Subject: Multi-tube vortex mixer for our sample preparation benches

Hello,

Our laboratories extract samples in 50 ml conical tubes, and the staff still vortex them one at a time by hand. We need a bench vortex mixer that takes a whole batch of capped tubes, at least a dozen, and treats them all alike. We expect to place about 600 machines a year.

The tubes are 29 mm across under the cap and 115 mm tall with it; the cap is 35 mm across. Speed should be adjustable from 150 rpm up to at least 2,200 rpm, with a run time that can be set and a way to run only while a key is held. Some groups will put their own racks on it, up to 5 kg in all, and need 1,000 rpm with those.

Each place on the bench is 500 mm wide and 320 mm deep, with the machine closed and without its mains lead. A shelf hangs 500 mm above the bench, and loading must be possible under it. One person carries the machine between rooms, so please stay under 25 kg. Whatever has to be lifted to reach the tubes should need one hand and no more than 35 N.

It will stand in cold rooms at 5 °C and in laboratories at up to 35 °C, and is wiped with 70% ethanol. Tubes do leak now and then; a spill must not reach live parts. The machine must not walk along the bench, whether empty or loaded. Please plan for 5,000 running hours.

Mains is 110 to 240 V, through the usual detachable lead with an IEC 60320 C13 connector.

Kind regards,
Laboratory equipment purchasing

The designer's answer:

**What the shaking costs in force**

Liquid climbs the wall of a tube when the sideways acceleration is several times gravity. I choose a 4 mm orbit, a throw of 2 mm, and a top speed of 2,500 rpm (262 rad/s): 0.002 × 262² = 137 m/s², or 14 g. A 6 mm orbit would raise every force by half.

Fifteen tubes in three rows of five fit a 264 × 170 mm rack. The empty moving set, tray, pad, rack and supports, should come to about 1.1 kg, and full tubes add 0.95 kg. The drive then sees 2.05 × 137 = 281 N, turning with the orbit. A 5 kg rack at 1,000 rpm gives 6.1 × 0.002 × 105² = 134 N, so the fast tube run sizes the drive.

**A tray that circles but doesn't spin**

Every tube must make the same movement, so the tray may not rotate. Elastic legs would do this without bearings, but they have a natural frequency. To keep it above 2,500 rpm they need 2.05 × 262² = 141 kN/m, and push back with 281 N at 2 mm. To keep it below 150 rpm they may have only 0.27 N/mm with the tray empty, and must still carry a 5 kg rack. Anything between resonates in use.

I use four idler cranks with the same 2 mm throw, at 210 × 148 mm spacing. They carry the weight and hold the tray's direction. Each has two 608 bearings in a steel pillar and a third in an aluminium support under the tray. The load turns with the crank, so the outer rings are tight and the inner rings slide on. The aluminium seats are 0.015 mm tight for the 22 mm bearings and 0.022 mm for the 35 mm one, so that at these sizes they still grip at 70 °C, where heat takes 0.013 and 0.020 mm of that. Only 0.002 mm is left, so the tolerances of seats and rings must be worked out before release.

**Keeping the orbit force off the motor**

An eccentric on the motor's own shaft is the shortest drive. It would put the 281 N on a small motor's front bearing and leave no length of shaft for balancing. I give the eccentric its own C45 spindle in two 6202 bearings, and drive it by a toothed belt, 25:30, from a 3,000 rpm brushless motor: 2,500 rpm. The motor feels only the belt. A 6003 bearing floats lengthwise on the eccentric pin, so the spindle takes no weight from the tray.

**Balancing a load that changes**

One counterweight can cancel the force, but it has to lie under the tray. With its middle at 106 mm above the bench and the moving mass centred near 145 mm, 1.77 kg leaves 1.77 × 137 × 0.039 = 9.5 N m of rocking. Two weights remove that: 5,550 g mm opposite the throw at 106 mm, and 2,010 g mm on the throw's side at 37 mm. The difference, 3,540 g mm, balances 1.77 kg on a 2 mm throw, and their couple matches a height of 145 mm.

Fixed weights suit one load. The empty tray leaves (1.77 − 1.1) × 137 = 92 N at full speed; a 5 kg rack at 1,000 rpm leaves about 95 N. An 8 mm steel base, 5.7 kg, is therefore both frame and ballast, on four rubber feet. An accelerometer, not yet in the model, is to sit on the panel board and let the controller slow the machine when it shakes.

**Holding the caps still**

Each tube's foot must circle while its top stays put. A foam rack with 26 mm holes grips the 29 mm tubes, and a padded plate presses on the caps. A hinged lid would meet only one tube height squarely. A plate sliding on two 25 mm stainless posts stays level at any height. It is 8 mm aluminium: 100 N in the middle of the 336 mm span bends it 0.14 mm.

Lifted at its front edge, 95 mm from the posts, the plate could jam like a drawer. A guide jams when 2 × friction × 95 / 42 reaches 1. Bare aluminium at 0.3 gives 1.36 and sticks; PTFE liners at 0.08 give 0.36 while both posts guide the plate.

A brass M6 stud in each sleeve locks the height. At 1.5 N m it presses with 1.5 / (0.2 × 0.006) = 1,250 N, and with friction of 0.15 at the tip and 0.08 at the liner it holds about 285 N per post against the 50 N needed, or 73 N on the tall post with its lift spring. One post is shorter, so after an 88 mm lift the plate clears it by 5 mm and swings aside. With nearly whole corners the pad, 25 mm lower, would have to pass over that post too, 110 mm up, where only 25 mm of the sleeve is still on the tall post and the plate can jam. Its corners are cut back by 12 × 44 mm and pass 2.7 mm beside the post. A neck in the tall post takes the left stud and hangs the plate up. Hung straight above the rack, it leaves 23 mm over a tube that has just been drawn out.

Let go while loose, the plate would fall on tubes and fingers. A stainless spring round the tall post carries it, with 23 N when closed and 13 N at 88 mm against 18 N of weight. The weight hangs 168 mm beside the spring, so the liners press with 18 × 168 / 42 = 72 N at each end; their friction, 2 × 0.08 × 72 = 11.5 N, takes up the 5 N between spring and weight. With the rack out, a rubber hose on the short post stops the plate when its pad is 45 mm above the tray pad, where the spring pushes with 28 N. A rack lower than that needs foam laid on top.

**Spills above, mains below**

The tray is a welded aluminium pan, but its pad stands 20.5 mm above the rims, so a large spill runs over onto the housing. There 7 mm collars guard the centre opening and the four 44 mm support openings. The support openings reach 4 mm beyond the tray's sides, where it drips, so each support also carries a 60 mm rubber disc close under the tray, which overhangs the collar by at least 4 mm all through the orbit. What still enters leaves by four drains in the base, past a driver board and a covered supply that both stand 8 mm off the floor. Film and glued windows close the front panel, except for a 9 mm hole round each dial's shaft, which lies under the dial's skirt. Rubber rings close the post holes. A hood across the rear wall sheds what runs down it 14 mm out, clear of the vent slots, the inlet and the switch, which stands out 6 mm. Housing, base and tray are earthed, the tray by a flexible lead.

**Shapes for 600 a year**

This number suits sheet and bar, not large moulds. The housing is one 1.5 mm steel blank with five bends, with two sides, five collars and the rear hood welded on, powder-coated; holes keep clear of the bends. Base, motor plate and weights are laser-cut. Pillars, supports, holder, spindle parts, posts, sleeves and liners are turned, with each bearing seat finished in one chucking. Cranks and eccentric have one end turned in jaws bored off centre, which makes the throws alike. Foam is sawn and routed, the rubber discs are punched from sheet, and the stop hose is cut to length. Only the dials are moulded.

Motor, belt, pulleys, bearings, 24 V supply, C14 inlet, switch, encoders, displays, feet, lift spring and clamp knobs are bought.

**Letting the cranks find their places**

Five equal cranks under one tray bind if a pillar stands wrong. The pillars therefore go onto the base loosely, with cranks and supports fitted. The drive, supply and driver board follow, then the wired housing is lowered over the supports, whose 32 mm cups pass its 44 mm openings. The rubber discs are pushed onto the supports, the tray goes on, the orbit is turned by hand, and only then are the pillar screws tightened from below. The stop hose is pushed onto the short post; the lift spring is slipped over the tall post and pressed down with the plate. The posts are tightened last, with the plate clamped on as the gauge for their spacing.

**Check against the brief**

- *A dozen tubes:* met, 15.
- *150 to 2,200 rpm:* the ratio gives 2,500 at the top, of which the controller may use 2,200 for now; both ends under load are to be tested. Timer, held-key running, shake control and the 2,200 rpm limit depend on firmware that is still to be written.
- *5 kg at 1,000 rpm:* to be tested, because of the 95 N left unbalanced. The rocking on the feet must be worked out first, since the rack's own 5 × 0.002 × 105² = 110 N acts more than 172 mm up; if a foot lifts, such racks need larger counterweights.
- *500 × 320 mm closed:* met, 439 mm over the clamp knobs and 285 mm from the front to the rear hood.
- *500 mm under the shelf:* met, 435 mm with the plate raised and 488 mm to take it off. The lift spring still pushes with 7 N as the plate leaves the post, so a hand must hold it; let out, it stands 495 mm high. Swung to the rear it reaches about 270 mm behind the housing; where a wall is in the way, it is hung above the rack or swung forward.
- *25 kg:* met, 20 kg.
- *35 N to lift:* 14 N at the front edge by the sum, to be tested up to 88 mm. Without the spring it would take about 18 N of weight / (1 − 0.36) = 28 N while both posts guide, and about 35 N above 71 mm, where only the tall post does. The pull is greatest at 71 mm, where the spring carries 15 N and leaves 3 N. The spring pushes 168 mm from the plate's middle and the hand 95 mm from the posts, so the liners take √((15 × 168)² + (14 × 95)²) = 2,850 N mm, and their friction adds 2 × 0.08 × 2,850 / 42 = 11 N.
- *Spills:* to be tested; the gaps between discs and collars at the supports, the holes round the dial shafts, and the vent slots, switch and inlet under the rear hood are the weak spots. Discs, collars and hood shed what falls or runs down, but a splash from the side may still pass them. Inside, the lead window of the supply's cover stands open before the mains terminals; if water gets that far, it needs a drip guard. The hood also drips onto the mains lead's connector, which reaches out beyond it, so the test is made with the lead plugged in. No machine is released until the test shows that no spill reaches live parts.
- *No walking:* to be tested. The empty tray at full speed needs a friction of 92 / 196 = 0.47 at the feet, which a wet bench may not give. If they slip, the base must be heavier, for which 4.7 kg are left, or the feet must grip better.
- *5,000 hours:* the crank bearing reaches (6,000 / 281)³ million turns, about 65,000 h at 2,500 rpm. If each idler takes a quarter of the force, its upper pillar bearing sees 70 × 24 / 7 = 240 N across its axis and up to 80 N along it, half from weight and clamp, half from the tray's rocking. That counts as 0.56 × 240 + 1.7 × 80 = 270 N and gives about 12,000 h. If the crank bearing takes all the force instead, the spindle's upper bearing is loaded most under an empty tray, (380 × 49 + 138 × 20 − 151 × 65) / 20.5 = 564 N, and lasts about 16,000 h; if the idlers took it all, that bearing would see 1,040 N and last only about 2,600 h. The idlers' share rests on equal throws; it, the belt, the motor and the tray's earth lead, which flexes 2,200 × 60 × 5,000 = 660 million times, are to be tested. Until that share is known, the controller stops at 2,200 rpm, where the bearing sees up to 1,040 × 0.88² = 805 N and lasts about 6,400 h, provided that unequal throws don't bind and add to it.
- *5 to 35 °C and ethanol:* to be tested. At 5 °C the aluminium tray has shrunk 128 × 15 × 0.0000115 = 0.02 mm more than the steel base between centre and idler; the throws' tolerance must be set so that the bearings' play takes up both.
- *Mains:* met, by a 100 to 240 V supply and a C14 inlet.

design.py (build123d, millimetres) builds the pieces and their assembly, and ends with product, the parts list, where each made piece names the folder of its shop programs. Its other words: bodies: what moves as one, the first standing still; joins: how the copies of a body hold; joints: a tree, each at 0 in the pose drawn; after: joints that move first; holds_by: the pair that keeps a setting, or hand, or load; loose: taken away before the rest moves; stops: copies that meet at the end of a range; loops: pins that close a linkage; couples: gears, screws, belts and cables; followers: pushed along until they touch; springs: their two ends; order: each copy with the way it comes from, and how far; show: about six seconds of the product at work; comes_out: pulls right out; carries: the load of its use; yearly: how many are made in a year; spec: the ratings, loads, sizes and flows of such a product; turn: leaves its place by turning; harnesses: wires and cables with their ends, holds and runs, cut to length. Part 1 of 2:

FILE: design.py
"""Multi-tube vortex mixer: a tray orbits on five equal cranks under a padded plate that is clamped to two posts."""
from math import cos, pi, radians, sin, tan

from build123d import *


UP = (Align.CENTER, Align.CENTER, Align.MIN)
DOWN = (Align.CENTER, Align.CENTER, Align.MAX)
CLEAR = {3: 3.4, 4: 4.5, 5: 5.5, 6: 6.6, 10: 11}  # clearance holes by thread
PITCH = {3: 0.5, 4: 0.7, 5: 0.8, 6: 1, 10: 1.5}
SINK = {4: 9, 5: 11.2, 6: 13.4}  # countersinks for ISO 10642
CLINCH = {3: 4.2, 4: 5.4}  # holes for self-clinching nuts and standoffs
EDGE = 0.5  # broken edge on turned pieces and the base


def corners(x, y):
    return [(x, y), (-x, y), (-x, -y), (x, -y)]


def ring(r, count, start=0):
    return [(r * cos(a := radians(start + 360 * k / count)), r * sin(a)) for k in range(count)]


def around(centres, spots):
    return [(cx + x, cy + y) for cx, cy in centres for x, y in spots]


def sides(x, y=0):
    return [(-x, y), (x, y)]


# Base and feet
FOOT_D, FOOT_TIP, FOOT_H, FOOT_BULGE, FOOT_BOLT_L = 25, 11, 18, 1, 12
FEET = sides(165, -100) + sides(185, 90)
BASE_L, BASE_W, BASE_T = 400, 230, 8
DECK = FOOT_H + BASE_T
TAP_MOUTH = 0.3  # chamfer where a thread comes out underneath
DRAIN_D, DRAINS = 8, corners(130, 82)  # for what runs in round the tray supports

# Housing
SHEET, SHEET_R = 1.5, 1.5
HOUSING_L, TOP, BROW_Y, REAR_Y, LIP_Y = 404, 121, -110, 117, 99
SLOPE, PANEL_H = 33, 83.5  # the front leans back from upright; the chin under it stands square to it
PANEL = Plane((0, BROW_Y, TOP), (1, 0, 0), (0, -cos(radians(SLOPE)), sin(radians(SLOPE))))
REAR = Plane((0, REAR_Y, 0), (-1, 0, 0), (0, 1, 0))
NOSE = (BROW_Y - PANEL_H * sin(radians(SLOPE)), TOP - PANEL_H * cos(radians(SLOPE)))
CHIN_Y = NOSE[0] + (NOSE[1] - DECK) / tan(radians(SLOPE))
SECTION = [(CHIN_Y, DECK), NOSE, (BROW_Y, TOP), (REAR_Y, TOP), (REAR_Y, DECK)]
SUPPORT_HOLE, RING_HOLE = 44, 32
HOLDER_HOLE, COLLAR_WALL, COLLAR_H = 72, 2, 7  # collars keep spills out of the openings under the tray
HOOD_Z, HOOD_OUT, HOOD_DROP = 110, 14, 9  # sheds what runs down the rear wall clear of its openings
LIP_SCREWS = [(x, y) for y in (106, -106) for x in (-140, 0, 140)]
INLET_AT, INLET_CUT, INLET_SCREWS = (-20, 76), (27.5, 31.5), 18  # IEC 60320 C14 with fuse drawer
ROCKER_AT, ROCKER_CUT = (25, 76), (13, 19.4)
STUD_AT, NUT_H, LOCK_T, LUG = (-62, 92), 3.2, 0.5, 0.8  # M4 earth stud with its nuts, toothed washers and ring terminal
STUD_STACK = (SHEET, SHEET + LOCK_T + NUT_H + LUG)
VENT, VENTS = (4, 40), around(sides(145, 74), [(10 * k, 0) for k in range(-3, 4)])

# Front panel, measured from the brow
OVERLAY_L, OVERLAY_W, OVERLAY_T, OVERLAY_Y = 398, 65, 0.28, -35
VIEW, VIEW_R, DISPLAYS = (50, 17), 1, sides(29.5, -31)
WINDOW, WINDOW_PLAY = (53, 20), 0.8
KEY_D, KEY_H, KEY_HOLE, KEYS = 12, 0.5, 10, sides(29.5, -48)
DIAL_D, DIAL_SKIRT, DIAL_GRIP, DIAL_TOP, DIAL_H, DIAL_WALL, DIAL_LIFT, DIALS = 37, 2.5, 29, 27, 12, 2, 1.5, sides(93, -33)
BOSS_WALL, BORE_PLAY, RIB_R, RIB_CRUSH = 1.2, 0.05, 0.5, 0.15  # three crush ribs grip the shaft
SHAFT_D, SHAFT_FLAT, SHAFT_STEP, SHAFT_HOLE = 6, 1.5, 4.5, 9  # 6 mm flatted encoder shaft
PCB_T, PCB_HOLE, PCB_R = 1.6, 3.2, 2
PANEL_PCB, PANEL_PCB_Y, PANEL_PCB_GAP = (224, 50), -37, 10
ENCODER_LUG, ENCODER_LUGS = (2.8, 1.5), around(DIALS, [(0, 5.6), (0, -5.6)])
PANEL_POSTS = sides(107, -17) + sides(48, -57) + [(0, -16.5)]

# Tray, pads and rack
TRAY_L, TRAY_W, TRAY_H, TRAY_T, TRAY_Z = 286, 184, 20, 2.5, 132
PAD_L, PAD_W, PAD_T = 282, 180, 38  # squeezed 1 between the tray's rims
PAD_POCKET = (16, 4)  # over each screw head
RACK_L, RACK_W, RACK_T = 264, 170, 45
RACK_HOLE, RACK_PITCH, RACK_COUNT = 26, (45, 48), (5, 3)
RACK_Z = TRAY_Z + TRAY_T + PAD_T
TUBES, TUBE_SUNK = sides(RACK_PITCH[0], -RACK_PITCH[1]), 14.5  # the cones sink into the pad
TUBE_D, TUBE_L, TUBE_CONE, TUBE_CAP = 29.3, 115, 15, (35, 13)
TUBE_WALL, TUBE_DRAFT = 1.1, 0.75  # a moulded tube narrows from its cap to its cone

# Orbit drive
THROW = 2  # half of the 4 mm orbit
# A bearing's load turns with its crank: outer rings are tight (N7, in aluminium up to 70 C), inner rings slide on (g6)
STEEL_FIT, CUP_FIT, HOLDER_FIT, SLIP = 0.01, 0.015, 0.022, 0.01
SMALL, LARGE, MAIN = (8, 22, 7), (17, 35, 10), (15, 35, 11)  # sealed C3 bearings 608, 6003 and 6202: bore, outside, width
SMALL_CLIP, LARGE_CLIP = (23, 1.1, 3), (37, 1.6, 4)  # DIN 472 groove, its width, and the bearing's depth under the mouth
LEDGE = 2  # shoulder behind an outer ring
IDLERS = corners(105, 74)
PILLAR_D, PILLAR_H, PILLAR_SCREWS, PILLAR_TAP = 40, 58, ring(14.5, 3, 90), 13
CRANK_D, CRANK_STEP, CRANK_TAP, CRANK_END, CRANK_SHORT = 12, 5, 10.5, 2.5, 0.2  # a closed circlip's lugs clear the steps
E_CLIP = (6, 0.75)  # DIN 6799 groove and its width
CRANK_Z = DECK + PILLAR_H - SMALL_CLIP[2]
CRANK_RISE = 2 * CRANK_STEP  # from the pillar's bearings to the support's
SUPPORT_Z = CRANK_Z + CRANK_RISE - SMALL_CLIP[2]
SUPPORT_D, SUPPORT_H, SUPPORT_TAP = 25, TRAY_Z - SUPPORT_Z, 16
DISC_D, DISC_T, DISC_GRIP = 60, 2, 0.1  # rubber discs on the supports, over their collars
CUP_D, CUP_H, CUP_DEPTH = 32, 16, 13.5
BOND_FACE, BOND_W, BOND_TAP = Plane((-11, 0, CUP_H + 5), (0, 1, 0), (-1, 0, 0)), 9, 8  # flat for the tray's earth lead
HOLDER_D, HOLDER_H, HOLDER_DEPTH, HOLDER_SCREWS, HOLDER_TAP = 60, 19, 16, ring(24, 4, 45), 11.5
HOLDER_Z = TRAY_Z - HOLDER_H

# Motor, belt and spindle
MOTOR_D, MOTOR_L, MOTOR_PILOT, MOTOR_SHAFT, MOTOR_FLAT, MOTOR_SCREWS = 57, 55, 25, (8, 25), 3.5, ring(38.9 / 2, 4)  # round 57 frame
BELT_PITCH, BELT_L, BELT_W, BELT_BACK, BELT_CORD = 3, 216, 6, 1.2, 0.38  # HTD 3M
MOTOR_PULLEY, SPINDLE_PULLEY = (25, 28, 18), (30, 32, 21)  # teeth, flange and hub: 3000 rpm gives 2500
PULLEY_HUB, PULLEY_TRACK, PULLEY_FLANGE = 8, 7, 1.5
PULLEY_H = PULLEY_HUB + PULLEY_TRACK + 2 * PULLEY_FLANGE
MOTOR_AT = (0, (BELT_PITCH * (MOTOR_PULLEY[0] + SPINDLE_PULLEY[0]) / 2 - BELT_L) / 2)
SPACER_D, SPACER_BORE, SPACER_H, SPACERS = 14, 7, 57, sides(22, 50) + sides(38, -72)
MOUNT_SIDE, MOUNT_T, MOUNT_R, MOUNT_HOLE = [(47, -96), (47, -66), (33, -52), (33, 60)], 6, 8, 30
MOUNT_SLOT, TAKE_UP = 5, 3  # the motor slides to tension the belt
MOTOR_Z = DECK + SPACER_H
BELT_Z = MOTOR_Z + PULLEY_H - PULLEY_FLANGE - PULLEY_TRACK / 2
DISTANCE_D, DISTANCE_H = 20, 9.5  # tubes between the spindle's bearings and under them
BARREL_D, BARREL_SEAT, BARREL_SCREWS, BARREL_TAP = 55, 2 * MAIN[2] + DISTANCE_H, ring(22.5, 4, 45), 12  # spindle housing
BARREL_H = BARREL_SEAT + 3
UPPER_R, LOWER_R, WEIGHT_T, WEIGHT_EYE, WEIGHT_PLAY = 48, 35, 10, 16.5, 0.15
UPPER_Z, LOWER_Z = MOTOR_Z + PULLEY_H, MOTOR_Z - BARREL_SEAT - DISTANCE_H - WEIGHT_T
# The eccentric's screw draws weights, pulley, inner rings and tubes against its flange; the crank bearing floats on its pin
FLANGE_D, FLANGE_H, PIN_H, SHANK_FLAT, SHANK_TAP = 24, 3, 13.5, 6.5, 16
PIN_SHOULDER = (19, 2.5)  # 0.5 under the crank bearing
FLANGE_Z = UPPER_Z + WEIGHT_T
END_WASHER = (32, 4)  # diameter and thickness
SHANK_SHORT = 1.5  # the washer bears on the lower weight however thin the stack comes out
SHANK_L = FLANGE_Z - LOWER_Z - SHANK_SHORT
SHANK_FLATS = [(-SHANK_L, WEIGHT_T + EDGE), (1.5 - PULLEY_H - WEIGHT_T, PULLEY_H + WEIGHT_T - 3)]  # from and length

# Posts and top plate
POST_D, POSTS, TALL_H, SHORT_H = 25, sides(168), 405, 341
GROOVE_D, GROOVE_W, GROOVE_HEAD = 19, 13, 10
POST_TAP, SOCKET_D, SOCKET_H = 19, 10, 5
CAP_D, CAP_H, CAP_RIM, CAP_PLUG, CAP_WALL, CAP_BARB = 24.8, 4, 2.5, 3.5, 2, 0.25  # the plug and its barb
RING_D, RING_H, RING_GRIP, RING_PLUG = 42, 4, 0.4, 4
PLATE_L, PLATE_W, PLATE_T, PLATE_CUT, PLATE_Z, PLATE_HOLE = 386, 190, 8, (50, 37), 288, 26
TOP_PAD_L, TOP_PAD_W, TOP_PAD_T, TOP_PAD_CUT = 298, 186, 25, (12, 44)  # its corners swing past beside the short post
SLEEVE_D, SLEEVE_H = 45, 45
LINER_SEAT, LINER_FIT, LINER_BORE, LINER_H, LINER_HOLE = 28.5, 0.06, 25.2, 43, 7  # under the sleeve's lip
SLEEVE_SCREWS, SLEEVE_TAP = ring(18.5, 4, 45), 13.5
KNOB_Z = PLATE_Z + PLATE_T + SLEEVE_H / 2
KNOB_D, KNOB_LOBES, KNOB_FLUTE, KNOB_ROOT, KNOB_HEAD, KNOB_DOME, HUB_D, HUB_H = 38, 7, 6, 15.5, 10, 3, 22, 11
STUD_L, STUD_OUT = 25, 15
PARK = DECK + TALL_H - GROOVE_HEAD - GROOVE_W + 3 - KNOB_Z  # lift at which the left stud hangs on the groove's lower flank
SWING = DECK + SHORT_H + CAP_H + 5 - PLATE_Z  # lift at which the plate passes 5 over the short post
LIFT = [RACK_Z + RACK_T + TOP_PAD_T - PLATE_Z, DECK + TALL_H + CAP_H - PLATE_Z]  # from the empty rack's height to off the tall post
SPRING_WIRE, SPRING_D, SPRING_COILS, SPRING_FREE = 1.6, 30.2, 22, 370  # round the tall post: 23 N closed, 13 N raised
SPRING_Z = TOP + RING_H
STOP_D, STOP_H = 32, PLATE_Z + LIFT[0] - SPRING_Z  # hose on the short post, on which the plate's travel ends

# Electrics on the base
SUPPLY, SUPPLY_AT, SUPPLY_SCREWS, SUPPLY_GAP = (97, 99, 30), (88, 0), corners(35, 27.5), 8  # it stands clear of the floor
COVER, COVER_AT, COVER_HEM, COVER_WINDOW = (110, 105, 46), (92, 0), 6, (52, 33)  # over the supply, with a way out for its leads
COVER_FOOT, COVER_SCREWS = (16, 68), [(-22, -61.5), (47, -61.5), (47, 61.5)]  # width and reach
SPRING_WASHER_T = 0.8  # keeps the supply's screws to 3 mm inside its case
DRIVER_PCB, DRIVER_AT, DRIVER_GAP, DRIVER_POSTS = (90, 80), (-103, 0), 8, corners(41, 36)
EARTHS = [(72, 88), (165, 88)]  # on the base: for the mains and for the tray's lead
TIES, TIE_H = [(14, 78), (-8, 66), (-66, -64), (168, 56)], 8  # mains, 24 V, panel and tray leads
WALL_TIE = (STUD_AT[0], 56)


def blind(spots, face, thread, depth):
    """Tapped holes under a face, drilled three pitches deeper than the thread."""
    with Locations(face), Locations(*spots):
        core, deep = (thread - PITCH[thread]) / 2, depth + 3 * PITCH[thread]
        Cylinder(thread / 2, depth, align=DOWN, mode=Mode.SUBTRACT)
        Cylinder(core, deep, align=DOWN, mode=Mode.SUBTRACT)


def sunk(spots, face, thread):
    with Locations(face), Locations(*spots):
        CounterSinkHole(CLEAR[thread] / 2, SINK[thread] / 2, counter_sink_angle=90)


def under(z=0):
    return Plane((0, 0, z), (1, 0, 0), (0, 0, -1))


def seat_profile(bearing, fit, clip, count, depth):
    """Bore for ball bearings behind a circlip, as (radius, depth) from the mouth."""
    r, (recess, width, mouth) = (bearing[1] - fit) / 2, clip
    floor = mouth + count * bearing[2]
    return [(r + EDGE, 0), (r, EDGE), (r, mouth - width), (recess / 2, mouth - width), (recess / 2, mouth), (r, mouth), (r, floor), (r - LEDGE, floor), (r - LEDGE, depth)]


def turned(profile, plane=Plane.XZ, mode=Mode.ADD):
    """Revolves (radius, height) points about the upright axis of a plane."""
    with BuildSketch(plane) as section:
        Polygon(*profile, align=None)
    revolve(section.sketch, Axis(plane.origin, plane.y_dir), mode=mode)


def groove(d, width, z, plane=Plane.XZ):
    turned([(d / 2, z), (d, z), (d, z + width), (d / 2, z + width)], plane, Mode.SUBTRACT)


def rod_profile(d, h):
    return [(d / 2 - EDGE, 0), (d / 2, EDGE), (d / 2, h - EDGE), (d / 2 - EDGE, h)]


def cut_corners(length, width, cut):
    with BuildSketch() as outline:
        x, y = length / 2, width / 2
        half = [(x, y - cut[1]), (x - cut[0], y), (cut[0] - x, y), (-x, y - cut[1])]
        Polygon(*half, *[(u, -v) for u, v in half[::-1]], align=None)
    return outline.sketch


BASE_HOLES = {CLEAR[5]: around(IDLERS, PILLAR_SCREWS), CLEAR[3]: around([SUPPLY_AT], SUPPLY_SCREWS)}
BASE_TAPS = {6: FEET + SPACERS, 4: EARTHS + around([COVER_AT], COVER_SCREWS), 3: around([DRIVER_AT], DRIVER_POSTS)}


def base_outline():
    with BuildSketch() as outline:
        RectangleRounded(BASE_L, BASE_W, 1.5)
        with Locations(*POSTS):
            Circle(CLEAR[10] / 2, mode=Mode.SUBTRACT)
        with Locations(*DRAINS):
            Circle(DRAIN_D / 2, mode=Mode.SUBTRACT)
    return outline.sketch


def make_base():
    with BuildPart() as base:
        extrude(base_outline(), BASE_T)
        chamfer(base.edges().filter_by(Plane.XY), EDGE)
        for d, spots in BASE_HOLES.items():
            with Locations(*spots):
                Hole(d / 2)
        for d, spots in BASE_TAPS.items():
            with Locations(under()), Locations(*[(x, -y) for x, y in spots]):
                CounterSinkHole(d / 2, d / 2 + TAP_MOUTH, counter_sink_angle=90)
        sunk(LIP_SCREWS, under(), 4)
    return base.part


def housing_section(inset=0):
    with BuildSketch() as section:
        Polygon(*SECTION[::-1], align=None)
        fillet(section.vertices(), SHEET_R + SHEET)
        if inset:
            offset(amount=-inset)
    return section.sketch


def top_cuts():
    with BuildSketch() as cuts:
        Circle(HOLDER_HOLE / 2)
        with Locations(*IDLERS):
            Circle(SUPPORT_HOLE / 2)
        with Locations(*POSTS):
            Circle(RING_HOLE / 2)
    return cuts.sketch


def panel_cuts():
    with BuildSketch() as cuts:
        with Locations(*DISPLAYS):
            RectangleRounded(WINDOW[0] + WINDOW_PLAY, WINDOW[1] + WINDOW_PLAY, VIEW_R)
        for d, spots in ((KEY_HOLE, KEYS), (SHAFT_HOLE, DIALS), (CLINCH[3], PANEL_POSTS)):
            with Locations(*spots):
                Circle(d / 2)
    return cuts.sketch


def rear_cuts():
    with BuildSketch() as cuts:
        for size, spot in ((INLET_CUT, INLET_AT), (ROCKER_CUT, ROCKER_AT)):
            with Locations(spot):
                Rectangle(*size)
        with Locations(*around([INLET_AT], sides(INLET_SCREWS))):
            Circle(CLEAR[3] / 2)
        with Locations(STUD_AT):
            Circle(2)
        with Locations(*VENTS):
            SlotOverall(VENT[1], VENT[0], rotation=90)
    return cuts.sketch


def make_housing():
    with BuildPart() as housing:
        with BuildSketch(Plane.YZ):
            add(housing_section())
            add(housing_section(SHEET), mode=Mode.SUBTRACT)
            with Locations((0, DECK)):
                Rectangle(2 * LIP_Y, 4 * SHEET, mode=Mode.SUBTRACT)
        extrude(amount=HOUSING_L / 2 - SHEET, both=True)
        for face, cuts in ((Plane.XY.offset(TOP), top_cuts()), (PANEL, panel_cuts()), (REAR, rear_cuts())):
            with BuildSketch(face):
                add(cuts)
            extrude(amount=-SHEET, mode=Mode.SUBTRACT)
        with Locations(Plane.XY.offset(DECK)), Locations(*LIP_SCREWS):
            Cylinder(CLINCH[4] / 2, SHEET, align=UP, mode=Mode.SUBTRACT)
    return housing.part


def make_side():
    with BuildPart() as side:
        with BuildSketch():
            add(housing_section())
        extrude(amount=SHEET)
    return side.part


def make_collar(hole=HOLDER_HOLE):
    with BuildPart() as collar:
        Cylinder(hole / 2 + COLLAR_WALL, COLLAR_H, align=UP)
        Hole(hole / 2)
    return collar.part


def make_support_collar():
    return make_collar(SUPPORT_HOLE)


def make_hood():
    y, z = REAR_Y + HOOD_OUT - SHEET / 2, HOOD_Z - SHEET / 2
    with BuildPart() as hood:
        with BuildSketch(Plane.YZ):
            with BuildLine():
                FilletPolyline((REAR_Y, z), (y, z), (y, HOOD_Z - HOOD_DROP), radius=SHEET_R + SHEET / 2)
            trace(line_width=SHEET)
        extrude(amount=HOUSING_L / 2 - SHEET, both=True)
    return hood.part


def overlay_outline():
    with BuildSketch() as outline:
        with Locations((0, OVERLAY_Y)):
            Rectangle(OVERLAY_L, OVERLAY_W)
        with Locations(*DISPLAYS):
            RectangleRounded(*VIEW, VIEW_R, mode=Mode.SUBTRACT)
        with Locations(*DIALS):
            Circle(SHAFT_HOLE / 2, mode=Mode.SUBTRACT)
    return outline.sketch


def make_overlay():
    with BuildPart() as overlay:
        extrude(overlay_outline(), OVERLAY_T)
        for z, mode in ((OVERLAY_T, Mode.ADD), (0, Mode.SUBTRACT)):  # embossed keys
            with Locations(*[(x, y, z) for x, y in KEYS]):
                Cone(KEY_D / 2 + KEY_H, KEY_D / 2, KEY_H, align=UP, mode=mode)
    return overlay.part


def make_window():
    with BuildPart() as window:
        with BuildSketch():
            RectangleRounded(*WINDOW, VIEW_R)
        extrude(amount=SHEET)
    return window.part


def make_dial():
    inner, boss = DIAL_H - DIAL_WALL, SHAFT_STEP - DIAL_LIFT + 0.5
    with BuildPart() as dial:
        turned([(DIAL_D / 2, 0), (DIAL_D / 2 - 0.05, DIAL_SKIRT - 1), (DIAL_GRIP / 2, DIAL_SKIRT + 1), (DIAL_TOP / 2, DIAL_H), (0, DIAL_H), (0, inner),
                (DIAL_TOP / 2 - DIAL_WALL + 0.2, inner), (DIAL_GRIP / 2 - DIAL_WALL, DIAL_SKIRT - 0.5), (DIAL_D / 2 - 2 * DIAL_WALL, 0)])
        rims = dial.edges().filter_by(GeomType.CIRCLE)
        fillet(rims.filter_by_position(Axis.Z, DIAL_H, DIAL_H) + rims.filter_by_position(Axis.Z, DIAL_SKIRT + 1, DIAL_SKIRT + 1), 1.5)
        fillet(dial.edges().filter_by(GeomType.CIRCLE).filter_by_position(Axis.Z, inner, inner), 1)
        with BuildSketch(Plane.XY.offset(inner)):
            add(flatted(SHAFT_D + 2 * BOSS_WALL, SHAFT_FLAT + BOSS_WALL))
        extrude(amount=boss - inner, taper=1)
        with BuildSketch(Plane.XY.offset(inner)):
            add(flatted(SHAFT_D + 2 * BORE_PLAY, SHAFT_FLAT + BORE_PLAY))
        extrude(amount=boss - inner, taper=-0.6, mode=Mode.SUBTRACT)
        with Locations(Plane.XY.offset(inner)), Locations(*ring(SHAFT_D / 2 + RIB_R - RIB_CRUSH, 3, 180)[1:], (RIB_CRUSH - RIB_R - SHAFT_FLAT, 0)):
            Cylinder(RIB_R, inner - boss - 1, align=DOWN)
    return dial.part


def flatted(d, flat):
    with BuildSketch() as section:
        Circle(d / 2)
        with Locations((-flat - d / 2, 0)):
            Rectangle(d, d, mode=Mode.SUBTRACT)
    return section.sketch


def make_panel_board():
    with BuildPart() as board:
        with BuildSketch():
            with Locations((0, PANEL_PCB_Y)):
                RectangleRounded(*PANEL_PCB, PCB_R)
            with Locations(*PANEL_POSTS):
                Circle(PCB_HOLE / 2, mode=Mode.SUBTRACT)
            with Locations(*ENCODER_LUGS):
                SlotOverall(*ENCODER_LUG, mode=Mode.SUBTRACT)
        extrude(amount=PCB_T)
    return board.part


def make_driver_board():
    with BuildPart() as board:
        with BuildSketch():
            RectangleRounded(*DRIVER_PCB, PCB_R)
            with Locations(*DRIVER_POSTS):
                Circle(PCB_HOLE / 2, mode=Mode.SUBTRACT)
        extrude(amount=PCB_T)
    return board.part


def make_pillar():
    with BuildPart() as pillar:
        turned(rod_profile(PILLAR_D, PILLAR_H) + [(r, PILLAR_H - z) for r, z in seat_profile(SMALL, STEEL_FIT, SMALL_CLIP, 2, PILLAR_H)])
        blind([(x, -y) for x, y in PILLAR_SCREWS], under(), 5, PILLAR_TAP)
    return pillar.part


JOURNAL_R = (SMALL[0] - SLIP) / 2
CRANK_L = 2 * SMALL[2] - CRANK_SHORT
CRANK_JOURNAL = [(JOURNAL_R - EDGE, -CRANK_L), (JOURNAL_R, EDGE - CRANK_L), (JOURNAL_R, 0), (CRANK_D / 2, 0), (CRANK_D / 2, CRANK_STEP)]
CLIP_Z = CRANK_RISE + SMALL[2]
CRANK_PIN = [(CRANK_D / 2, CRANK_STEP), (CRANK_D / 2, CRANK_RISE), (JOURNAL_R, CRANK_RISE), (JOURNAL_R, CLIP_Z + CRANK_END - EDGE), (JOURNAL_R - EDGE, CLIP_Z + CRANK_END)]
OFFSET = Plane.XZ.shift_origin((THROW, 0, 0))


def make_crank():
    with BuildPart() as crank:
        turned([(0, -CRANK_L), *CRANK_JOURNAL, (0, CRANK_STEP)])
        turned([(0, CRANK_STEP), *CRANK_PIN, (0, CLIP_Z + CRANK_END)], OFFSET)
        groove(*E_CLIP, CLIP_Z, OFFSET)
        blind([(0, 0)], under(-CRANK_L), 5, CRANK_TAP)
    return crank.part


SUPPORT_OUTSIDE = rod_profile(CUP_D, CUP_H) + [(SUPPORT_D / 2, CUP_H)] + rod_profile(SUPPORT_D, SUPPORT_H)[2:]


def make_support():
    with BuildPart() as support:
        turned([*SUPPORT_OUTSIDE, (0, SUPPORT_H), (0, CUP_DEPTH), *seat_profile(SMALL, CUP_FIT, SMALL_CLIP, 1, CUP_DEPTH)[::-1]])
        blind([(0, 0)], Plane.XY.offset(SUPPORT_H), 6, SUPPORT_TAP)
        with Locations(BOND_FACE):
            Box(SUPPORT_D, BOND_W, SUPPORT_D, align=UP, mode=Mode.SUBTRACT)
        blind([(0, 0)], BOND_FACE, 4, BOND_TAP)
    return support.part


def make_drip_disc():
    return make_annulus(SUPPORT_D - 2 * DISC_GRIP, DISC_D, DISC_T)


def make_holder():
    with BuildPart() as holder:
        turned([*rod_profile(HOLDER_D, HOLDER_H), (0, HOLDER_H), (0, HOLDER_DEPTH), *seat_profile(LARGE, HOLDER_FIT, LARGE_CLIP, 1, HOLDER_DEPTH)[::-1]])
        blind(HOLDER_SCREWS, Plane.XY.offset(HOLDER_H), 5, HOLDER_TAP)
    return holder.part


SHANK_R = (MAIN[0] - SLIP) / 2
ECCENTRIC_SHANK = [(SHANK_R - EDGE, -SHANK_L), (SHANK_R, EDGE - SHANK_L), (SHANK_R, 0), (FLANGE_D / 2, 0), (FLANGE_D / 2, FLANGE_H)]
SHOULDER_Z = FLANGE_H + PIN_SHOULDER[1]
ECCENTRIC_PIN = [(PIN_SHOULDER[0] / 2, FLANGE_H), (PIN_SHOULDER[0] / 2, SHOULDER_Z), ((LARGE[0] - SLIP) / 2, SHOULDER_Z), *rod_profile(LARGE[0] - SLIP, FLANGE_H + PIN_H)[2:]]


def make_eccentric():
    with BuildPart() as eccentric:
        turned([(0, -SHANK_L), *ECCENTRIC_SHANK, (0, FLANGE_H)])
        turned([(0, FLANGE_H), *ECCENTRIC_PIN, (0, FLANGE_H + PIN_H)], OFFSET)
        for z, length in SHANK_FLATS:
            with Locations((SHANK_FLAT, 0, z)):
                Box(MAIN[0], MAIN[0], length, align=(Align.MIN, Align.CENTER, Align.MIN), mode=Mode.SUBTRACT)
        blind([(0, 0)], under(-SHANK_L), 6, SHANK_TAP)
    return eccentric.part


def weight_outline(r, keyed=False):
    """A half disc toward -x, with an eye for the eccentric's shank."""
    with BuildSketch() as outline:
        Circle(r)
        split(bisect_by=Plane.YZ, keep=Keep.BOTTOM)
        Circle(WEIGHT_EYE)
        fillet(outline.vertices().filter_by_position(Axis.X, 0, 0), 3)
        if keyed:
            add(flatted(MAIN[0] + 2 * WEIGHT_PLAY, SHANK_FLAT + WEIGHT_PLAY), mode=Mode.SUBTRACT)
        else:
            Circle(MAIN[0] / 2 + WEIGHT_PLAY, mode=Mode.SUBTRACT)
    return outline.sketch


def make_counterweight():
    with BuildPart() as weight:
        extrude(weight_outline(UPPER_R), WEIGHT_T, (0, 0, 1))
        with Locations((0, 0, WEIGHT_T / 2)):
            Cylinder(2.5, WEIGHT_EYE, rotation=(0, 90, 0), align=UP, mode=Mode.SUBTRACT)
    return weight.part


def make_lower_weight():
    with BuildPart() as weight:
        extrude(weight_outline(LOWER_R, keyed=True), WEIGHT_T, (0, 0, 1))
    return weight.part


BARREL_BORE = MAIN[1] - STEEL_FIT


def make_spindle_housing():
    r, floor = BARREL_BORE / 2, BARREL_H - BARREL_SEAT
    with BuildPart() as barrel:
        turned([*rod_profile(BARREL_D, BARREL_H), (r + EDGE, BARREL_H), (r, BARREL_H - EDGE), (r, floor), (MAIN[1] / 2 - LEDGE, floor), (MAIN[1] / 2 - LEDGE, 0)])
        blind(BARREL_SCREWS, Plane.XY.offset(BARREL_H), 5, BARREL_TAP)
    return barrel.part


DISTANCE_BORE = MAIN[0] + 0.2


def make_distance_tube():
    with BuildPart() as tube:
        turned([(DISTANCE_BORE / 2, 0), *rod_profile(DISTANCE_D, DISTANCE_H), (DISTANCE_BORE / 2, DISTANCE_H)])
    return tube.part


def mount_outline():
    with BuildSketch() as outline:
        Polygon(*MOUNT_SIDE, *[(-x, y) for x, y in MOUNT_SIDE[::-1]], align=None)
        fillet(outline.vertices(), MOUNT_R)
        Circle(MOUNT_HOLE / 2, mode=Mode.SUBTRACT)
        with Locations(*SPACERS):
            Circle(CLEAR[6] / 2, mode=Mode.SUBTRACT)
        with Locations(MOTOR_AT):
            SlotCenterToCenter(TAKE_UP, MOTOR_PILOT + 0.3, rotation=90, mode=Mode.SUBTRACT)
            SlotCenterToCenter(TAKE_UP + 2 * MOTOR_SCREWS[0][0], MOUNT_SLOT, rotation=90, mode=Mode.SUBTRACT)
            with Locations(*MOTOR_SCREWS[::2]):
                SlotCenterToCenter(TAKE_UP, MOUNT_SLOT, rotation=90, mode=Mode.SUBTRACT)
    return outline.sketch


def make_motor_plate():
    with BuildPart() as plate:
        extrude(mount_outline(), MOUNT_T)
        sunk(BARREL_SCREWS, Plane.XY.offset(MOUNT_T), 5)
    return plate.part


def make_spacer():
    with BuildPart() as spacer:
        turned([(SPACER_BORE / 2, 0), *rod_profile(SPACER_D, SPACER_H), (SPACER_BORE / 2, SPACER_H)])
    return spacer.part


def cover_cuts():
    """What is cut from the cover's walls and flanges, seen from above: all but its legs."""
    with BuildSketch() as cuts:
        Rectangle(COVER[0], 2 * COVER_FOOT[1])
        with Locations(*COVER_SCREWS):
            Rectangle(COVER_FOOT[0], COVER[1] / 2, mode=Mode.SUBTRACT)
    return cuts.sketch


def make_supply_cover():
    length, width, height = COVER
    with BuildPart() as cover:
        with BuildSketch(Plane.YZ):
            with BuildLine():
                y, z = (width - SHEET) / 2, height - SHEET / 2
                FilletPolyline((-COVER_FOOT[1], SHEET / 2), (-y, SHEET / 2), (-y, z), (y, z), (y, SHEET / 2), (COVER_FOOT[1], SHEET / 2), radius=SHEET_R + SHEET / 2)
            trace(line_width=SHEET)
        extrude(amount=length / 2, both=True)
        extrude(cover_cuts(), COVER_HEM, (0, 0, 1), mode=Mode.SUBTRACT)
        with Locations((-length / 2, 0)):
            Box(COVER_WINDOW[0], width, COVER_WINDOW[1], align=Align.MIN, mode=Mode.SUBTRACT)
        with Locations(*COVER_SCREWS):
            Hole(CLEAR[4] / 2)
    return cover.part


TRAY_HOLES = {CLEAR[6]: IDLERS, CLEAR[5]: HOLDER_SCREWS}


def tray_section(wall=0):
    with BuildSketch() as section:
        RectangleRounded(TRAY_W, 2 * TRAY_H, 2 * TRAY_T, align=(Align.CENTER, Align.MIN))
        if wall:
            offset(amount=-wall, mode=Mode.SUBTRACT)
        split(bisect_by=Plane.XZ.offset(-TRAY_H))
    return section.sketch


def make_tray():
    """A channel; with its two ends welded on it is a tight pan."""
    with BuildPart() as tray:
        with BuildSketch(Plane.YZ):
            add(tray_section(TRAY_T))
        extrude(amount=TRAY_L / 2 - TRAY_T, both=True)
        for d, spots in TRAY_HOLES.items():
            with Locations(*spots):
                Hole(d / 2)
    return tray.part


def make_tray_end():
    with BuildPart() as end:
        extrude(tray_section(), TRAY_T, (0, 0, 1))
    return end.part


def make_tray_pad():
    with BuildPart() as pad:
        Box(PAD_L, PAD_W, PAD_T, align=UP)
        with Locations(*IDLERS, *HOLDER_SCREWS):
            Cylinder(PAD_POCKET[0] / 2, PAD_POCKET[1], align=UP, mode=Mode.SUBTRACT)
    return pad.part


def make_rack():
    with BuildPart() as rack:
        Box(RACK_L, RACK_W, RACK_T, align=UP)
        with GridLocations(*RACK_PITCH, *RACK_COUNT):
            Hole(RACK_HOLE / 2)
    return rack.part


def make_post(height, grooved=False):
    with BuildPart() as post:
        turned([(0, 0), *rod_profile(POST_D, height), (SOCKET_D / 2, height), (SOCKET_D / 2, height - SOCKET_H), (0, height - SOCKET_H)])
        if grooved:
            groove(GROOVE_D, GROOVE_W, height - GROOVE_HEAD - GROOVE_W)
            chamfer(post.edges(Select.LAST).filter_by(GeomType.CIRCLE).group_by(SortBy.RADIUS)[-1], EDGE)
        blind([(0, 0)], under(), 10, POST_TAP)
    return post.part


def make_tall_post():
    return make_post(TALL_H, grooved=True)


def make_short_post():
    return make_post(SHORT_H)


def make_stop_hose():
    return make_annulus(POST_D - 2 * DISC_GRIP, STOP_D, STOP_H)


def plate_outline():
    with BuildSketch() as outline:
        add(cut_corners(PLATE_L, PLATE_W, PLATE_CUT))
        fillet(outline.vertices(), 2)
        with Locations(*POSTS):
            Circle(PLATE_HOLE / 2, mode=Mode.SUBTRACT)
    return outline.sketch


def make_top_plate():
    with BuildPart() as plate:
        extrude(plate_outline(), PLATE_T)
        sunk(around(POSTS, SLEEVE_SCREWS), under(), 4)
    return plate.part


def make_top_pad():
    with BuildPart() as pad:
        extrude(cut_corners(TOP_PAD_L, TOP_PAD_W, TOP_PAD_CUT), TOP_PAD_T)
    return pad.part


def make_sleeve():
    r, lip = LINER_SEAT / 2, PLATE_HOLE / 2
    with BuildPart() as sleeve:
        turned([*rod_profile(SLEEVE_D, SLEEVE_H), (lip + EDGE, SLEEVE_H), (lip, SLEEVE_H - EDGE), (lip, LINER_H), (r, LINER_H), (r, EDGE), (r + EDGE, 0)])
        blind(SLEEVE_SCREWS, under(), 4, SLEEVE_TAP)
        with Locations((0, 0, SLEEVE_H / 2)):
            Cylinder(3, SLEEVE_D, rotation=(0, 90, 0), align=UP, mode=Mode.SUBTRACT)
    return sleeve.part


def make_liner():
    r = LINER_BORE / 2
    with BuildPart() as liner:
        turned([*rod_profile(LINER_SEAT + LINER_FIT, LINER_H), (r + EDGE, LINER_H), (r, LINER_H - EDGE), (r, EDGE), (r + EDGE, 0)])
        with Locations((0, 0, SLEEVE_H / 2)):
            Cylinder(LINER_HOLE / 2, LINER_SEAT, rotation=(0, 90, 0), align=UP, mode=Mode.SUBTRACT)
    return liner.part


# Bought parts: outsides only, without sockets, teeth or balls

def make_screw(d, length, head_d, head_h, kind="cap"):
    with BuildPart() as screw:
        if kind == "sunk":
            turned([(0, 0), (head_d / 2, 0), (d / 2, (d - head_d) / 2), (d / 2, -length), (0, -length)])
        else:
            crown = {"cap": 0.45, "button": 0.25}[kind] * head_d
            turned([(0, head_h), (crown, head_h), (head_d / 2, head_h - head_d / 2 + crown), (head_d / 2, 0), (d / 2, 0), (d / 2, -length), (0, -length)])
    return screw.part


def make_bolt(length):
    with BuildPart() as bolt:
        with BuildSketch():
            RegularPolygon(5, 6, major_radius=False)
        extrude(amount=4)
        Cylinder(3, length, align=DOWN)
    return bolt.part


def make_foot():
    with BuildPart() as foot:
        with BuildSketch(Plane.XZ):
            with BuildLine():
                Polyline((FOOT_D / 2, FOOT_H), (0, FOOT_H), (0, 0), (FOOT_TIP / 2, 0))
                SagittaArc((FOOT_TIP / 2, 0), (FOOT_D / 2, FOOT_H), -FOOT_BULGE)
            make_face()
        revolve()
        fillet(foot.edges().filter_by(GeomType.CIRCLE).sort_by(Axis.Z)[0], 2)
        add(FOOT_BOLT * make_bolt(FOOT_BOLT_L), mode=Mode.SUBTRACT)
    return foot.part


def make_cap():
    plug = SOCKET_D / 2 + 0.05
    with BuildPart() as cap:
        with BuildSketch(Plane.XZ):
            with BuildLine():
                Polyline((0, CAP_H), (0, CAP_H - CAP_WALL), (plug - CAP_WALL + 0.3, CAP_H - CAP_WALL), (plug - CAP_WALL + 0.5, -CAP_PLUG), (plug - EDGE, -CAP_PLUG),
                         (plug + CAP_BARB, 1.5 - CAP_PLUG), (plug, 2.5 - CAP_PLUG), (plug, 0), (CAP_D / 2, 0), (CAP_D / 2 - 0.05, CAP_RIM))
                TangentArc((0, CAP_H), (CAP_D / 2 - 0.05, CAP_RIM), tangent=(1, 0))
            make_face()
        revolve()
    return cap.part


def make_post_ring():
    bore, plug = POST_D / 2 - RING_GRIP, RING_HOLE / 2 + RING_GRIP
    with BuildPart() as grommet:
        turned([(bore, RING_H), (RING_D / 2, RING_H), (RING_D / 2, 0), (plug, 0), (plug, 1.5 - RING_PLUG), (plug - 1, -RING_PLUG), (bore, -RING_PLUG)])
        fillet(grommet.edges().filter_by(GeomType.CIRCLE).group_by(Axis.Z)[-1].sort_by(SortBy.RADIUS)[-1], RING_H - 1)
    return grommet.part


def knob_outline():
    with BuildSketch() as outline:
        Circle(KNOB_D / 2)
        with PolarLocations(KNOB_ROOT + KNOB_FLUTE, KNOB_LOBES):
            Circle(KNOB_FLUTE, mode=Mode.SUBTRACT)
        fillet(outline.vertices(), 2)
    return outline.sketch


def make_knob():
    top, rim = HUB_H + KNOB_HEAD + KNOB_DOME, KNOB_D / 2 + 1
    with BuildPart() as knob:
        for z, drafted in ((HUB_H, 1), (top + 1, 0.97)):
            with BuildSketch(Plane.XY.offset(z)):
                add(knob_outline())
                scale(by=drafted, about=(0, 0, 0))
        loft(ruled=True)
        with BuildSketch(Plane.XZ):
            with BuildLine():
                Polyline((0, top), (0, 0), (rim, 0), (rim, top - KNOB_DOME))
                TangentArc((0, top), (rim, top - KNOB_DOME), tangent=(1, 0))
            make_face()
        revolve(mode=Mode.INTERSECT)
        Cone(HUB_D / 2 - 0.3, HUB_D / 2, HUB_H, align=UP)
        add(KNOB_BOLT * make_bolt(STUD_L), mode=Mode.SUBTRACT)
    return knob.part


FOOT_BOLT = Location((0, 0, FOOT_H - FOOT_BOLT_L / 2), (180, 0, 0))
KNOB_BOLT = Location((0, 0, STUD_L - STUD_OUT))


def make_annulus(bore, outside, height):
    with BuildPart() as annulus:
        with BuildSketch():
            Circle(outside / 2)
            if bore:
                Circle(bore / 2, mode=Mode.SUBTRACT)
        extrude(amount=height)
    return annulus.part


def make_nut(d, flats, height):
    with BuildPart() as nut:
        with BuildSketch():
            RegularPolygon(flats / 2, 6, major_radius=False)
            Circle(d / 2, mode=Mode.SUBTRACT)
        extrude(amount=height)
    return nut.part


def make_end_washer():
    with BuildPart() as washer:
        Cylinder(END_WASHER[0] / 2, END_WASHER[1], align=UP)
        sunk([(0, 0)], Plane.XY.offset(END_WASHER[1]), 6)
    return washer.part


def make_clinch_nut():
    with BuildPart() as nut:
        turned([(2, -0.9), (CLINCH[4] / 2, -0.9), (CLINCH[4] / 2, 0), (3.95, 0), (3.95, 2), (2, 2)])
    return nut.part


def make_clip(bore, outside, height, gap):
    with BuildPart() as clip:
        add(make_annulus(bore, outside, height))
        Box(outside, gap, height, align=(Align.MIN, Align.CENTER, Align.MIN), mode=Mode.SUBTRACT)
    return clip.part


def make_circlip(recess, height, band, lug):
    """DIN 472, as it lies in its groove."""
    with BuildPart() as clip:
        add(make_clip(recess - 2 * band, recess, height, 2.5 * lug))
        reach = (recess - lug) / 2 - 0.1
        with Locations(*[((reach ** 2 - y ** 2) ** 0.5, y) for y in (-lug, lug)]):
            Cylinder(lug / 2, height, align=UP)
            Hole(lug / 4.2)
    return clip.part


def tip_radius(pulley):
    return pulley[0] * BELT_PITCH / (2 * pi) - BELT_CORD


def make_pulley(pulley, bore):
    tip, flange, hub, z = tip_radius(pulley), pulley[1] / 2, pulley[2] / 2, PULLEY_HUB + PULLEY_FLANGE
    with BuildPart() as wheel:
        turned([(bore / 2, 0), (hub, 0), (hub, PULLEY_HUB), (flange, PULLEY_HUB), (flange, z), (tip, z), (tip, z + PULLEY_TRACK), (flange, z + PULLEY_TRACK), (flange, PULLEY_H), (bore / 2, PULLEY_H)])
        with Locations((0, 0, PULLEY_HUB / 2)):
            Cylinder(2, hub, rotation=(0, 90, 0), align=UP, mode=Mode.SUBTRACT)
    return wheel.part


def make_belt():
    big, small, span = tip_radius(SPINDLE_PULLEY), tip_radius(MOTOR_PULLEY), -MOTOR_AT[1]
    lean = (big - small) / span
    with BuildPart() as belt:
        with BuildSketch():
            for more, mode in ((BELT_BACK, Mode.ADD), (0, Mode.SUBTRACT)):
                with BuildLine():
                    rear, front = [sides((r + more) * (1 - lean ** 2) ** 0.5, y - (r + more) * lean) for r, y in ((big, 0), (small, -span))]
                    ThreePointArc(rear[1], (0, big + more), rear[0])
                    Line(rear[0], front[0])
                    ThreePointArc(front[0], (0, -span - small - more), front[1])
                    Line(front[1], rear[1])
                make_face(mode=mode)
        extrude(amount=BELT_W / 2, both=True)
    return belt.part


def make_standoff():
    with BuildPart() as standoff:
        add(make_nut(3, 5.5, DRIVER_GAP))
        Cylinder(2, 1.5, align=UP)
        Cylinder(1.5, 6, align=DOWN)
    return standoff.part


def make_motor():
    with BuildPart() as motor:
        Cylinder(MOTOR_D / 2, MOTOR_L, align=DOWN)
        Cylinder(MOTOR_PILOT / 2, 2, align=UP)
        with Locations((0, 0, 2)):
            Hole(MOTOR_SHAFT[0] / 2 + 0.03, MOTOR_L - 4)
        with Locations(*MOTOR_SCREWS):
            Hole(2, 8)
    return motor.part


def make_motor_shaft():
    with BuildPart() as shaft:
        with Locations((0, 0, 6 - MOTOR_L)):
            Cylinder(MOTOR_SHAFT[0] / 2, MOTOR_L, align=UP)
        with BuildSketch(Plane.XY.offset(6)):
            add(flatted(MOTOR_SHAFT[0], MOTOR_FLAT))
        extrude(amount=MOTOR_SHAFT[1] - 6)
    return shaft.part


TERMINAL_Z, TERMINAL_Y = 14, SUPPLY[1] / 2 - 6
TERMINALS = dict(zip(("L", "N", "PE", "V-", "V+"), (-43 + 9.5 * k for k in range(5))))


def make_supply():
    with BuildPart() as supply:
        Box(*SUPPLY, align=UP)
        with Locations((0, SUPPLY[1] / 2, TERMINAL_Z)):
            Box(SUPPLY[0], 26, SUPPLY[2], align=UP, mode=Mode.SUBTRACT)
        with Locations(under()), Locations(*SUPPLY_SCREWS):
            Hole(1.5, 5)
    return supply.part


INLET_DEPTH, INLET_TABS = 20, {"L": (-7, -9), "N": (7, -9), "E": (0, 9)}


def make_inlet():
    with BuildPart() as inlet:
        with BuildSketch():
            RectangleRounded(44, 35, 4)
            with Locations(*sides(INLET_SCREWS)):
                Circle(CLEAR[3] / 2, mode=Mode.SUBTRACT)
        extrude(amount=3)
        Box(INLET_CUT[0] - 0.4, INLET_CUT[1] - 0.4, INLET_DEPTH, align=DOWN)
        with BuildSketch(Plane.XY.offset(3)):
            with Locations((0, 5)):
                Polygon((12, -8), (12, 3), (7, 8), (-7, 8), (-12, 3), (-12, -8), align=None)
            with Locations(*sides(7, 3), (0, 7)):
                Rectangle(2, 4, mode=Mode.SUBTRACT)
        extrude(amount=-17, mode=Mode.SUBTRACT)
        with Locations((0, -10, 3)):
            Box(24, 9, 1, align=UP)  # fuse drawer
    return inlet.part


SWITCH_DEPTH, SWITCH_TABS, ROCK = 11, {"1": (0, -3.5), "2": (0, 3.5)}, 24
ROCKER_L, ROCKER_W, ROCKER_H, ROCKER_DIP, ROCKER_SKIRT, ROCKER_PIN = 15, 10, 4.5, 1, 1, (1.6, 11.6)  # it pivots in the panel's face
ROCKER_BOSS, PLUNGER_D, PLUNGER_L, SWITCH_PLAY = (4.2, 7), 2.5, 5, 0.1
TOGGLE_WIRE, TOGGLE_D, TOGGLE_COILS, TOGGLE_FREE, TOGGLE_L = 0.35, 2.4, 8, 7, 5.5  # the spring presses the plunger onto the contact blade
BLADE_L, BLADE_W, BLADE_T, BLADE_TILT, BLADE_DEPTH = 11, 4.8, 0.5, 15, 8  # its ridge lies under the pivot
BLADE_DROP = BLADE_L / 2 * tan(radians(BLADE_TILT))
PLUNGER_REACH = (BLADE_DEPTH * cos(radians(BLADE_TILT)) - PLUNGER_D / 2) / cos(radians(ROCK / 2 + BLADE_TILT)) + PLUNGER_D / 2
TOGGLE_Z = PLUNGER_L - PLUNGER_REACH
ROCKER = Plane(REAR.location * Pos(*ROCKER_AT) * Rot(X=-ROCK / 2))


def make_switch():
    ledge = ROCKER_L / 2 * sin(radians(ROCK / 2)) + ROCKER_SKIRT * cos(radians(ROCK / 2))  # stops the rocker both ways
    floor = BLADE_DEPTH + BLADE_DROP + BLADE_T
    with BuildPart() as switch:
        Box(15, 21, 2, align=UP)
        Box(12.7, 19, SWITCH_DEPTH, align=DOWN)
        with Locations((0, 0, -SHEET - 0.1)):
            Box(6, ROCKER_CUT[1] + 1.2, 2, align=DOWN)  # barbs
        with Locations((0, 0, -ledge)):
            Box(ROCKER_W + 2 * SWITCH_PLAY, 16.6, SWITCH_DEPTH, align=UP, mode=Mode.SUBTRACT)
        Box(BLADE_W + 2 * SWITCH_PLAY, BLADE_L, floor, align=DOWN, mode=Mode.SUBTRACT)
        with Locations((0, 0, -floor)):
            Box(BLADE_W + 2 * SWITCH_PLAY, BLADE_T, BLADE_DROP * (1 - BLADE_T / BLADE_L), align=UP)  # the blade's fulcrum
        Cylinder((ROCKER_PIN[0] + SWITCH_PLAY) / 2, ROCKER_PIN[1] + 2 * SWITCH_PLAY, rotation=(0, 90, 0), mode=Mode.SUBTRACT)
    return switch.part


def make_rocker():
    y = ROCKER_L / 2
    with BuildPart() as rocker:
        with BuildSketch(Plane.YZ):
            Polygon((-y, ROCKER_H), (-y, -ROCKER_SKIRT), (y, -ROCKER_SKIRT), (y, ROCKER_H), (0, ROCKER_H - ROCKER_DIP), align=None)
        extrude(amount=ROCKER_W / 2, both=True)
        Cylinder(ROCKER_PIN[0] / 2, ROCKER_PIN[1], rotation=(0, 90, 0))
        Cylinder(ROCKER_BOSS[0] / 2, ROCKER_BOSS[1], align=DOWN)
        with Locations((0, 0, TOGGLE_Z + TOGGLE_L)):
            Cylinder((PLUNGER_D + SWITCH_PLAY) / 2, SWITCH_DEPTH, align=DOWN, mode=Mode.SUBTRACT)
    return rocker.part


def make_plunger():
    with BuildPart() as plunger:
        Cylinder(PLUNGER_D / 2, PLUNGER_L - PLUNGER_D / 2, align=DOWN)
        with Locations((0, 0, PLUNGER_D / 2 - PLUNGER_L)):
            Sphere(PLUNGER_D / 2)
    return plunger.part


def make_contact_blade():
    ridge = [(-BLADE_L / 2, -BLADE_DROP), (0, 0), (BLADE_L / 2, -BLADE_DROP)]
    with BuildPart() as blade:
        with BuildSketch(Plane.YZ):
            Polygon(*[(y, z - BLADE_T) for y, z in ridge], *ridge[::-1], align=None)
        extrude(amount=BLADE_W / 2, both=True)
    return blade.part


def make_encoder():
    with BuildPart() as encoder:
        Box(12, 12, 6.5, align=UP)
        Cylinder(3.5, 11.5, align=UP)
        with Locations((0, 0, 11.5)):
            Hole(SHAFT_D / 2 + 0.03, 9.5)
    return encoder.part


def make_encoder_shaft():
    step = PANEL_PCB_GAP + SHAFT_STEP
    with BuildPart() as shaft:
        with Locations((0, 0, 2)):
            Cylinder(SHAFT_D / 2, step - 2, align=UP)
        with BuildSketch(Plane.XY.offset(step)):
            add(flatted(SHAFT_D, SHAFT_FLAT))
        extrude(amount=DIAL_LIFT + DIAL_H - DIAL_WALL - SHAFT_STEP)
    return shaft.part


KEY_TRAVEL, KEY_STEM = 0.25, PANEL_PCB_GAP + KEY_H  # the stem reaches up to the embossed film


def make_key_switch():
    with BuildPart() as switch:
        Box(6, 6, 3.5, align=UP)
        with Locations((0, 0, 3.5)):
            Hole(1.8, 2.5)
    return switch.part


def make_key_stem():
    with BuildPart() as stem:
        with Locations((0, 0, 1 + KEY_TRAVEL)):
            Cylinder(1.75, KEY_STEM - 1 - KEY_TRAVEL, align=UP)
    return stem.part

def make_digits():
    with BuildPart() as digits:
        with Locations((0, 0, 7)):
            Box(46, 16, 1, align=DOWN)
        with BuildSketch(Plane.XY.offset(7)):
            with GridLocations(11.5, 0, 4, 1):
                with GridLocations(0, 6.2, 1, 3):
                    SlotOverall(5.6, 1.7)
                with GridLocations(7, 6.2, 2, 2):
                    SlotOverall(5.2, 1.7, rotation=90)
            with GridLocations(0, 5.5, 1, 2):
                Circle(0.8)  # colon
        extrude(amount=1)
    return digits.part


def make_display():
    with BuildPart() as display:
        Box(50.3, 19, 8, align=UP)
        add(make_digits(), mode=Mode.SUBTRACT)
    return display.part


def make_tie_mount():
    with BuildPart() as mount:
        Box(19, 19, 1.5, align=UP)
        Box(6, 9, 5, align=UP)
        with Locations((0, 0, 1.5)):
            Box(6, 5, 2, align=UP, mode=Mode.SUBTRACT)
    return mount.part


def make_tube():
    r, rim, neck = TUBE_D / 2, TUBE_L - 1.5, TUBE_L - TUBE_CAP[1]
    low = r - (neck - TUBE_CONE) * tan(radians(TUBE_DRAFT))
    with BuildPart() as tube:
        turned([(0, 0), (2, 0), (low, TUBE_CONE), (r, neck), (r, rim), (r - TUBE_WALL, rim), (r - TUBE_WALL, neck), (low - TUBE_WALL, TUBE_CONE + 0.4), (1.5, 1), (0, 1)])
    return tube.part


def make_tube_cap():
    with BuildPart() as cap:
        Cylinder(TUBE_CAP[0] / 2, TUBE_CAP[1], align=DOWN)
        with Locations((0, 0, -1.5)):
            Cylinder(TUBE_D / 2, TUBE_CAP[1], align=DOWN, mode=Mode.SUBTRACT)
    return cap.part


def at(spots, z=0, turn=(0, 0, 0), on=Plane.XY):
    return [on.location * Location((x, y, z), turn) for x, y in spots]


if __name__ == "__main__":
    FLIP, HERE = (180, 0, 0), [(THROW, 0)]
    PINS = around(IDLERS, HERE)
    PCB_Z, PIN_Z, MOUNT_Z = -PANEL_PCB_GAP, CRANK_Z + CRANK_RISE, MOTOR_Z + MOUNT_T
    SMALL_BEARINGS = at(IDLERS, CRANK_Z - 2 * SMALL[2]) + at(IDLERS, CRANK_Z - SMALL[2]) + at(PINS, PIN_Z)
    MAIN_BEARINGS = [Pos(Z=MOTOR_Z - z) for z in (BARREL_SEAT, MAIN[2])]
    SLEEVES = [Location((x, y, PLATE_Z + PLATE_T), (0, 0, turn)) for (x, y), turn in zip(POSTS, (180, 0))]
    KNOBS = [Location((x, 0, KNOB_Z), (0, way * 90, 0)) * Pos(Z=POST_D / 2 + STUD_OUT) for (x, _), way in zip(POSTS, (-1, 1))]
    EARTH_SEATS = at(EARTHS, DECK) + [Pos(*PINS[0], SUPPORT_Z) * BOND_FACE.location]
    base, foot, housing, side, overlay, window, dial = make_base(), make_foot(), make_housing(), make_side(), make_overlay(), make_window(), make_dial()
    pillar, crank, support, spacer, cap, grommet, sleeve, knob = make_pillar(), make_crank(), make_support(), make_spacer(), make_cap(), make_post_ring(), make_sleeve(), make_knob()
    m3, m4_nut, m5_washer = make_screw(3, 6, 5.6, 2.4, "button"), make_nut(4, 7, NUT_H), make_annulus(5.3, 10, 1)

    assembly = Compound(children=[
        Pos(Z=FOOT_H) * base,  # Base-1
        *[p * foot for p in at(FEET)],  # Foot
        *[p * FOOT_BOLT * make_bolt(FOOT_BOLT_L) for p in at(FEET)],  # Foot bolt
        Pos() * housing,  # Housing-1
        *[Plane.YZ.offset(x).location * side for x in (-HOUSING_L / 2, HOUSING_L / 2 - SHEET)],  # Side panel
        Pos(Z=TOP) * make_collar(),  # Collar-1
        *[p * make_support_collar() for p in at(IDLERS, TOP)],  # Support collar
        Pos() * make_hood(),  # Hood-1
        *[p * make_clinch_nut() for p in at(LIP_SCREWS, DECK + SHEET)],  # Clinch nut
        *[p * make_screw(4, 12, SINK[4], 0, "sunk") for p in at(LIP_SCREWS, FOOT_H, FLIP)],  # Housing screw
        PANEL.location * overlay,  # Overlay-1
        *[p * window for p in at(DISPLAYS, -SHEET, on=PANEL)],  # Window
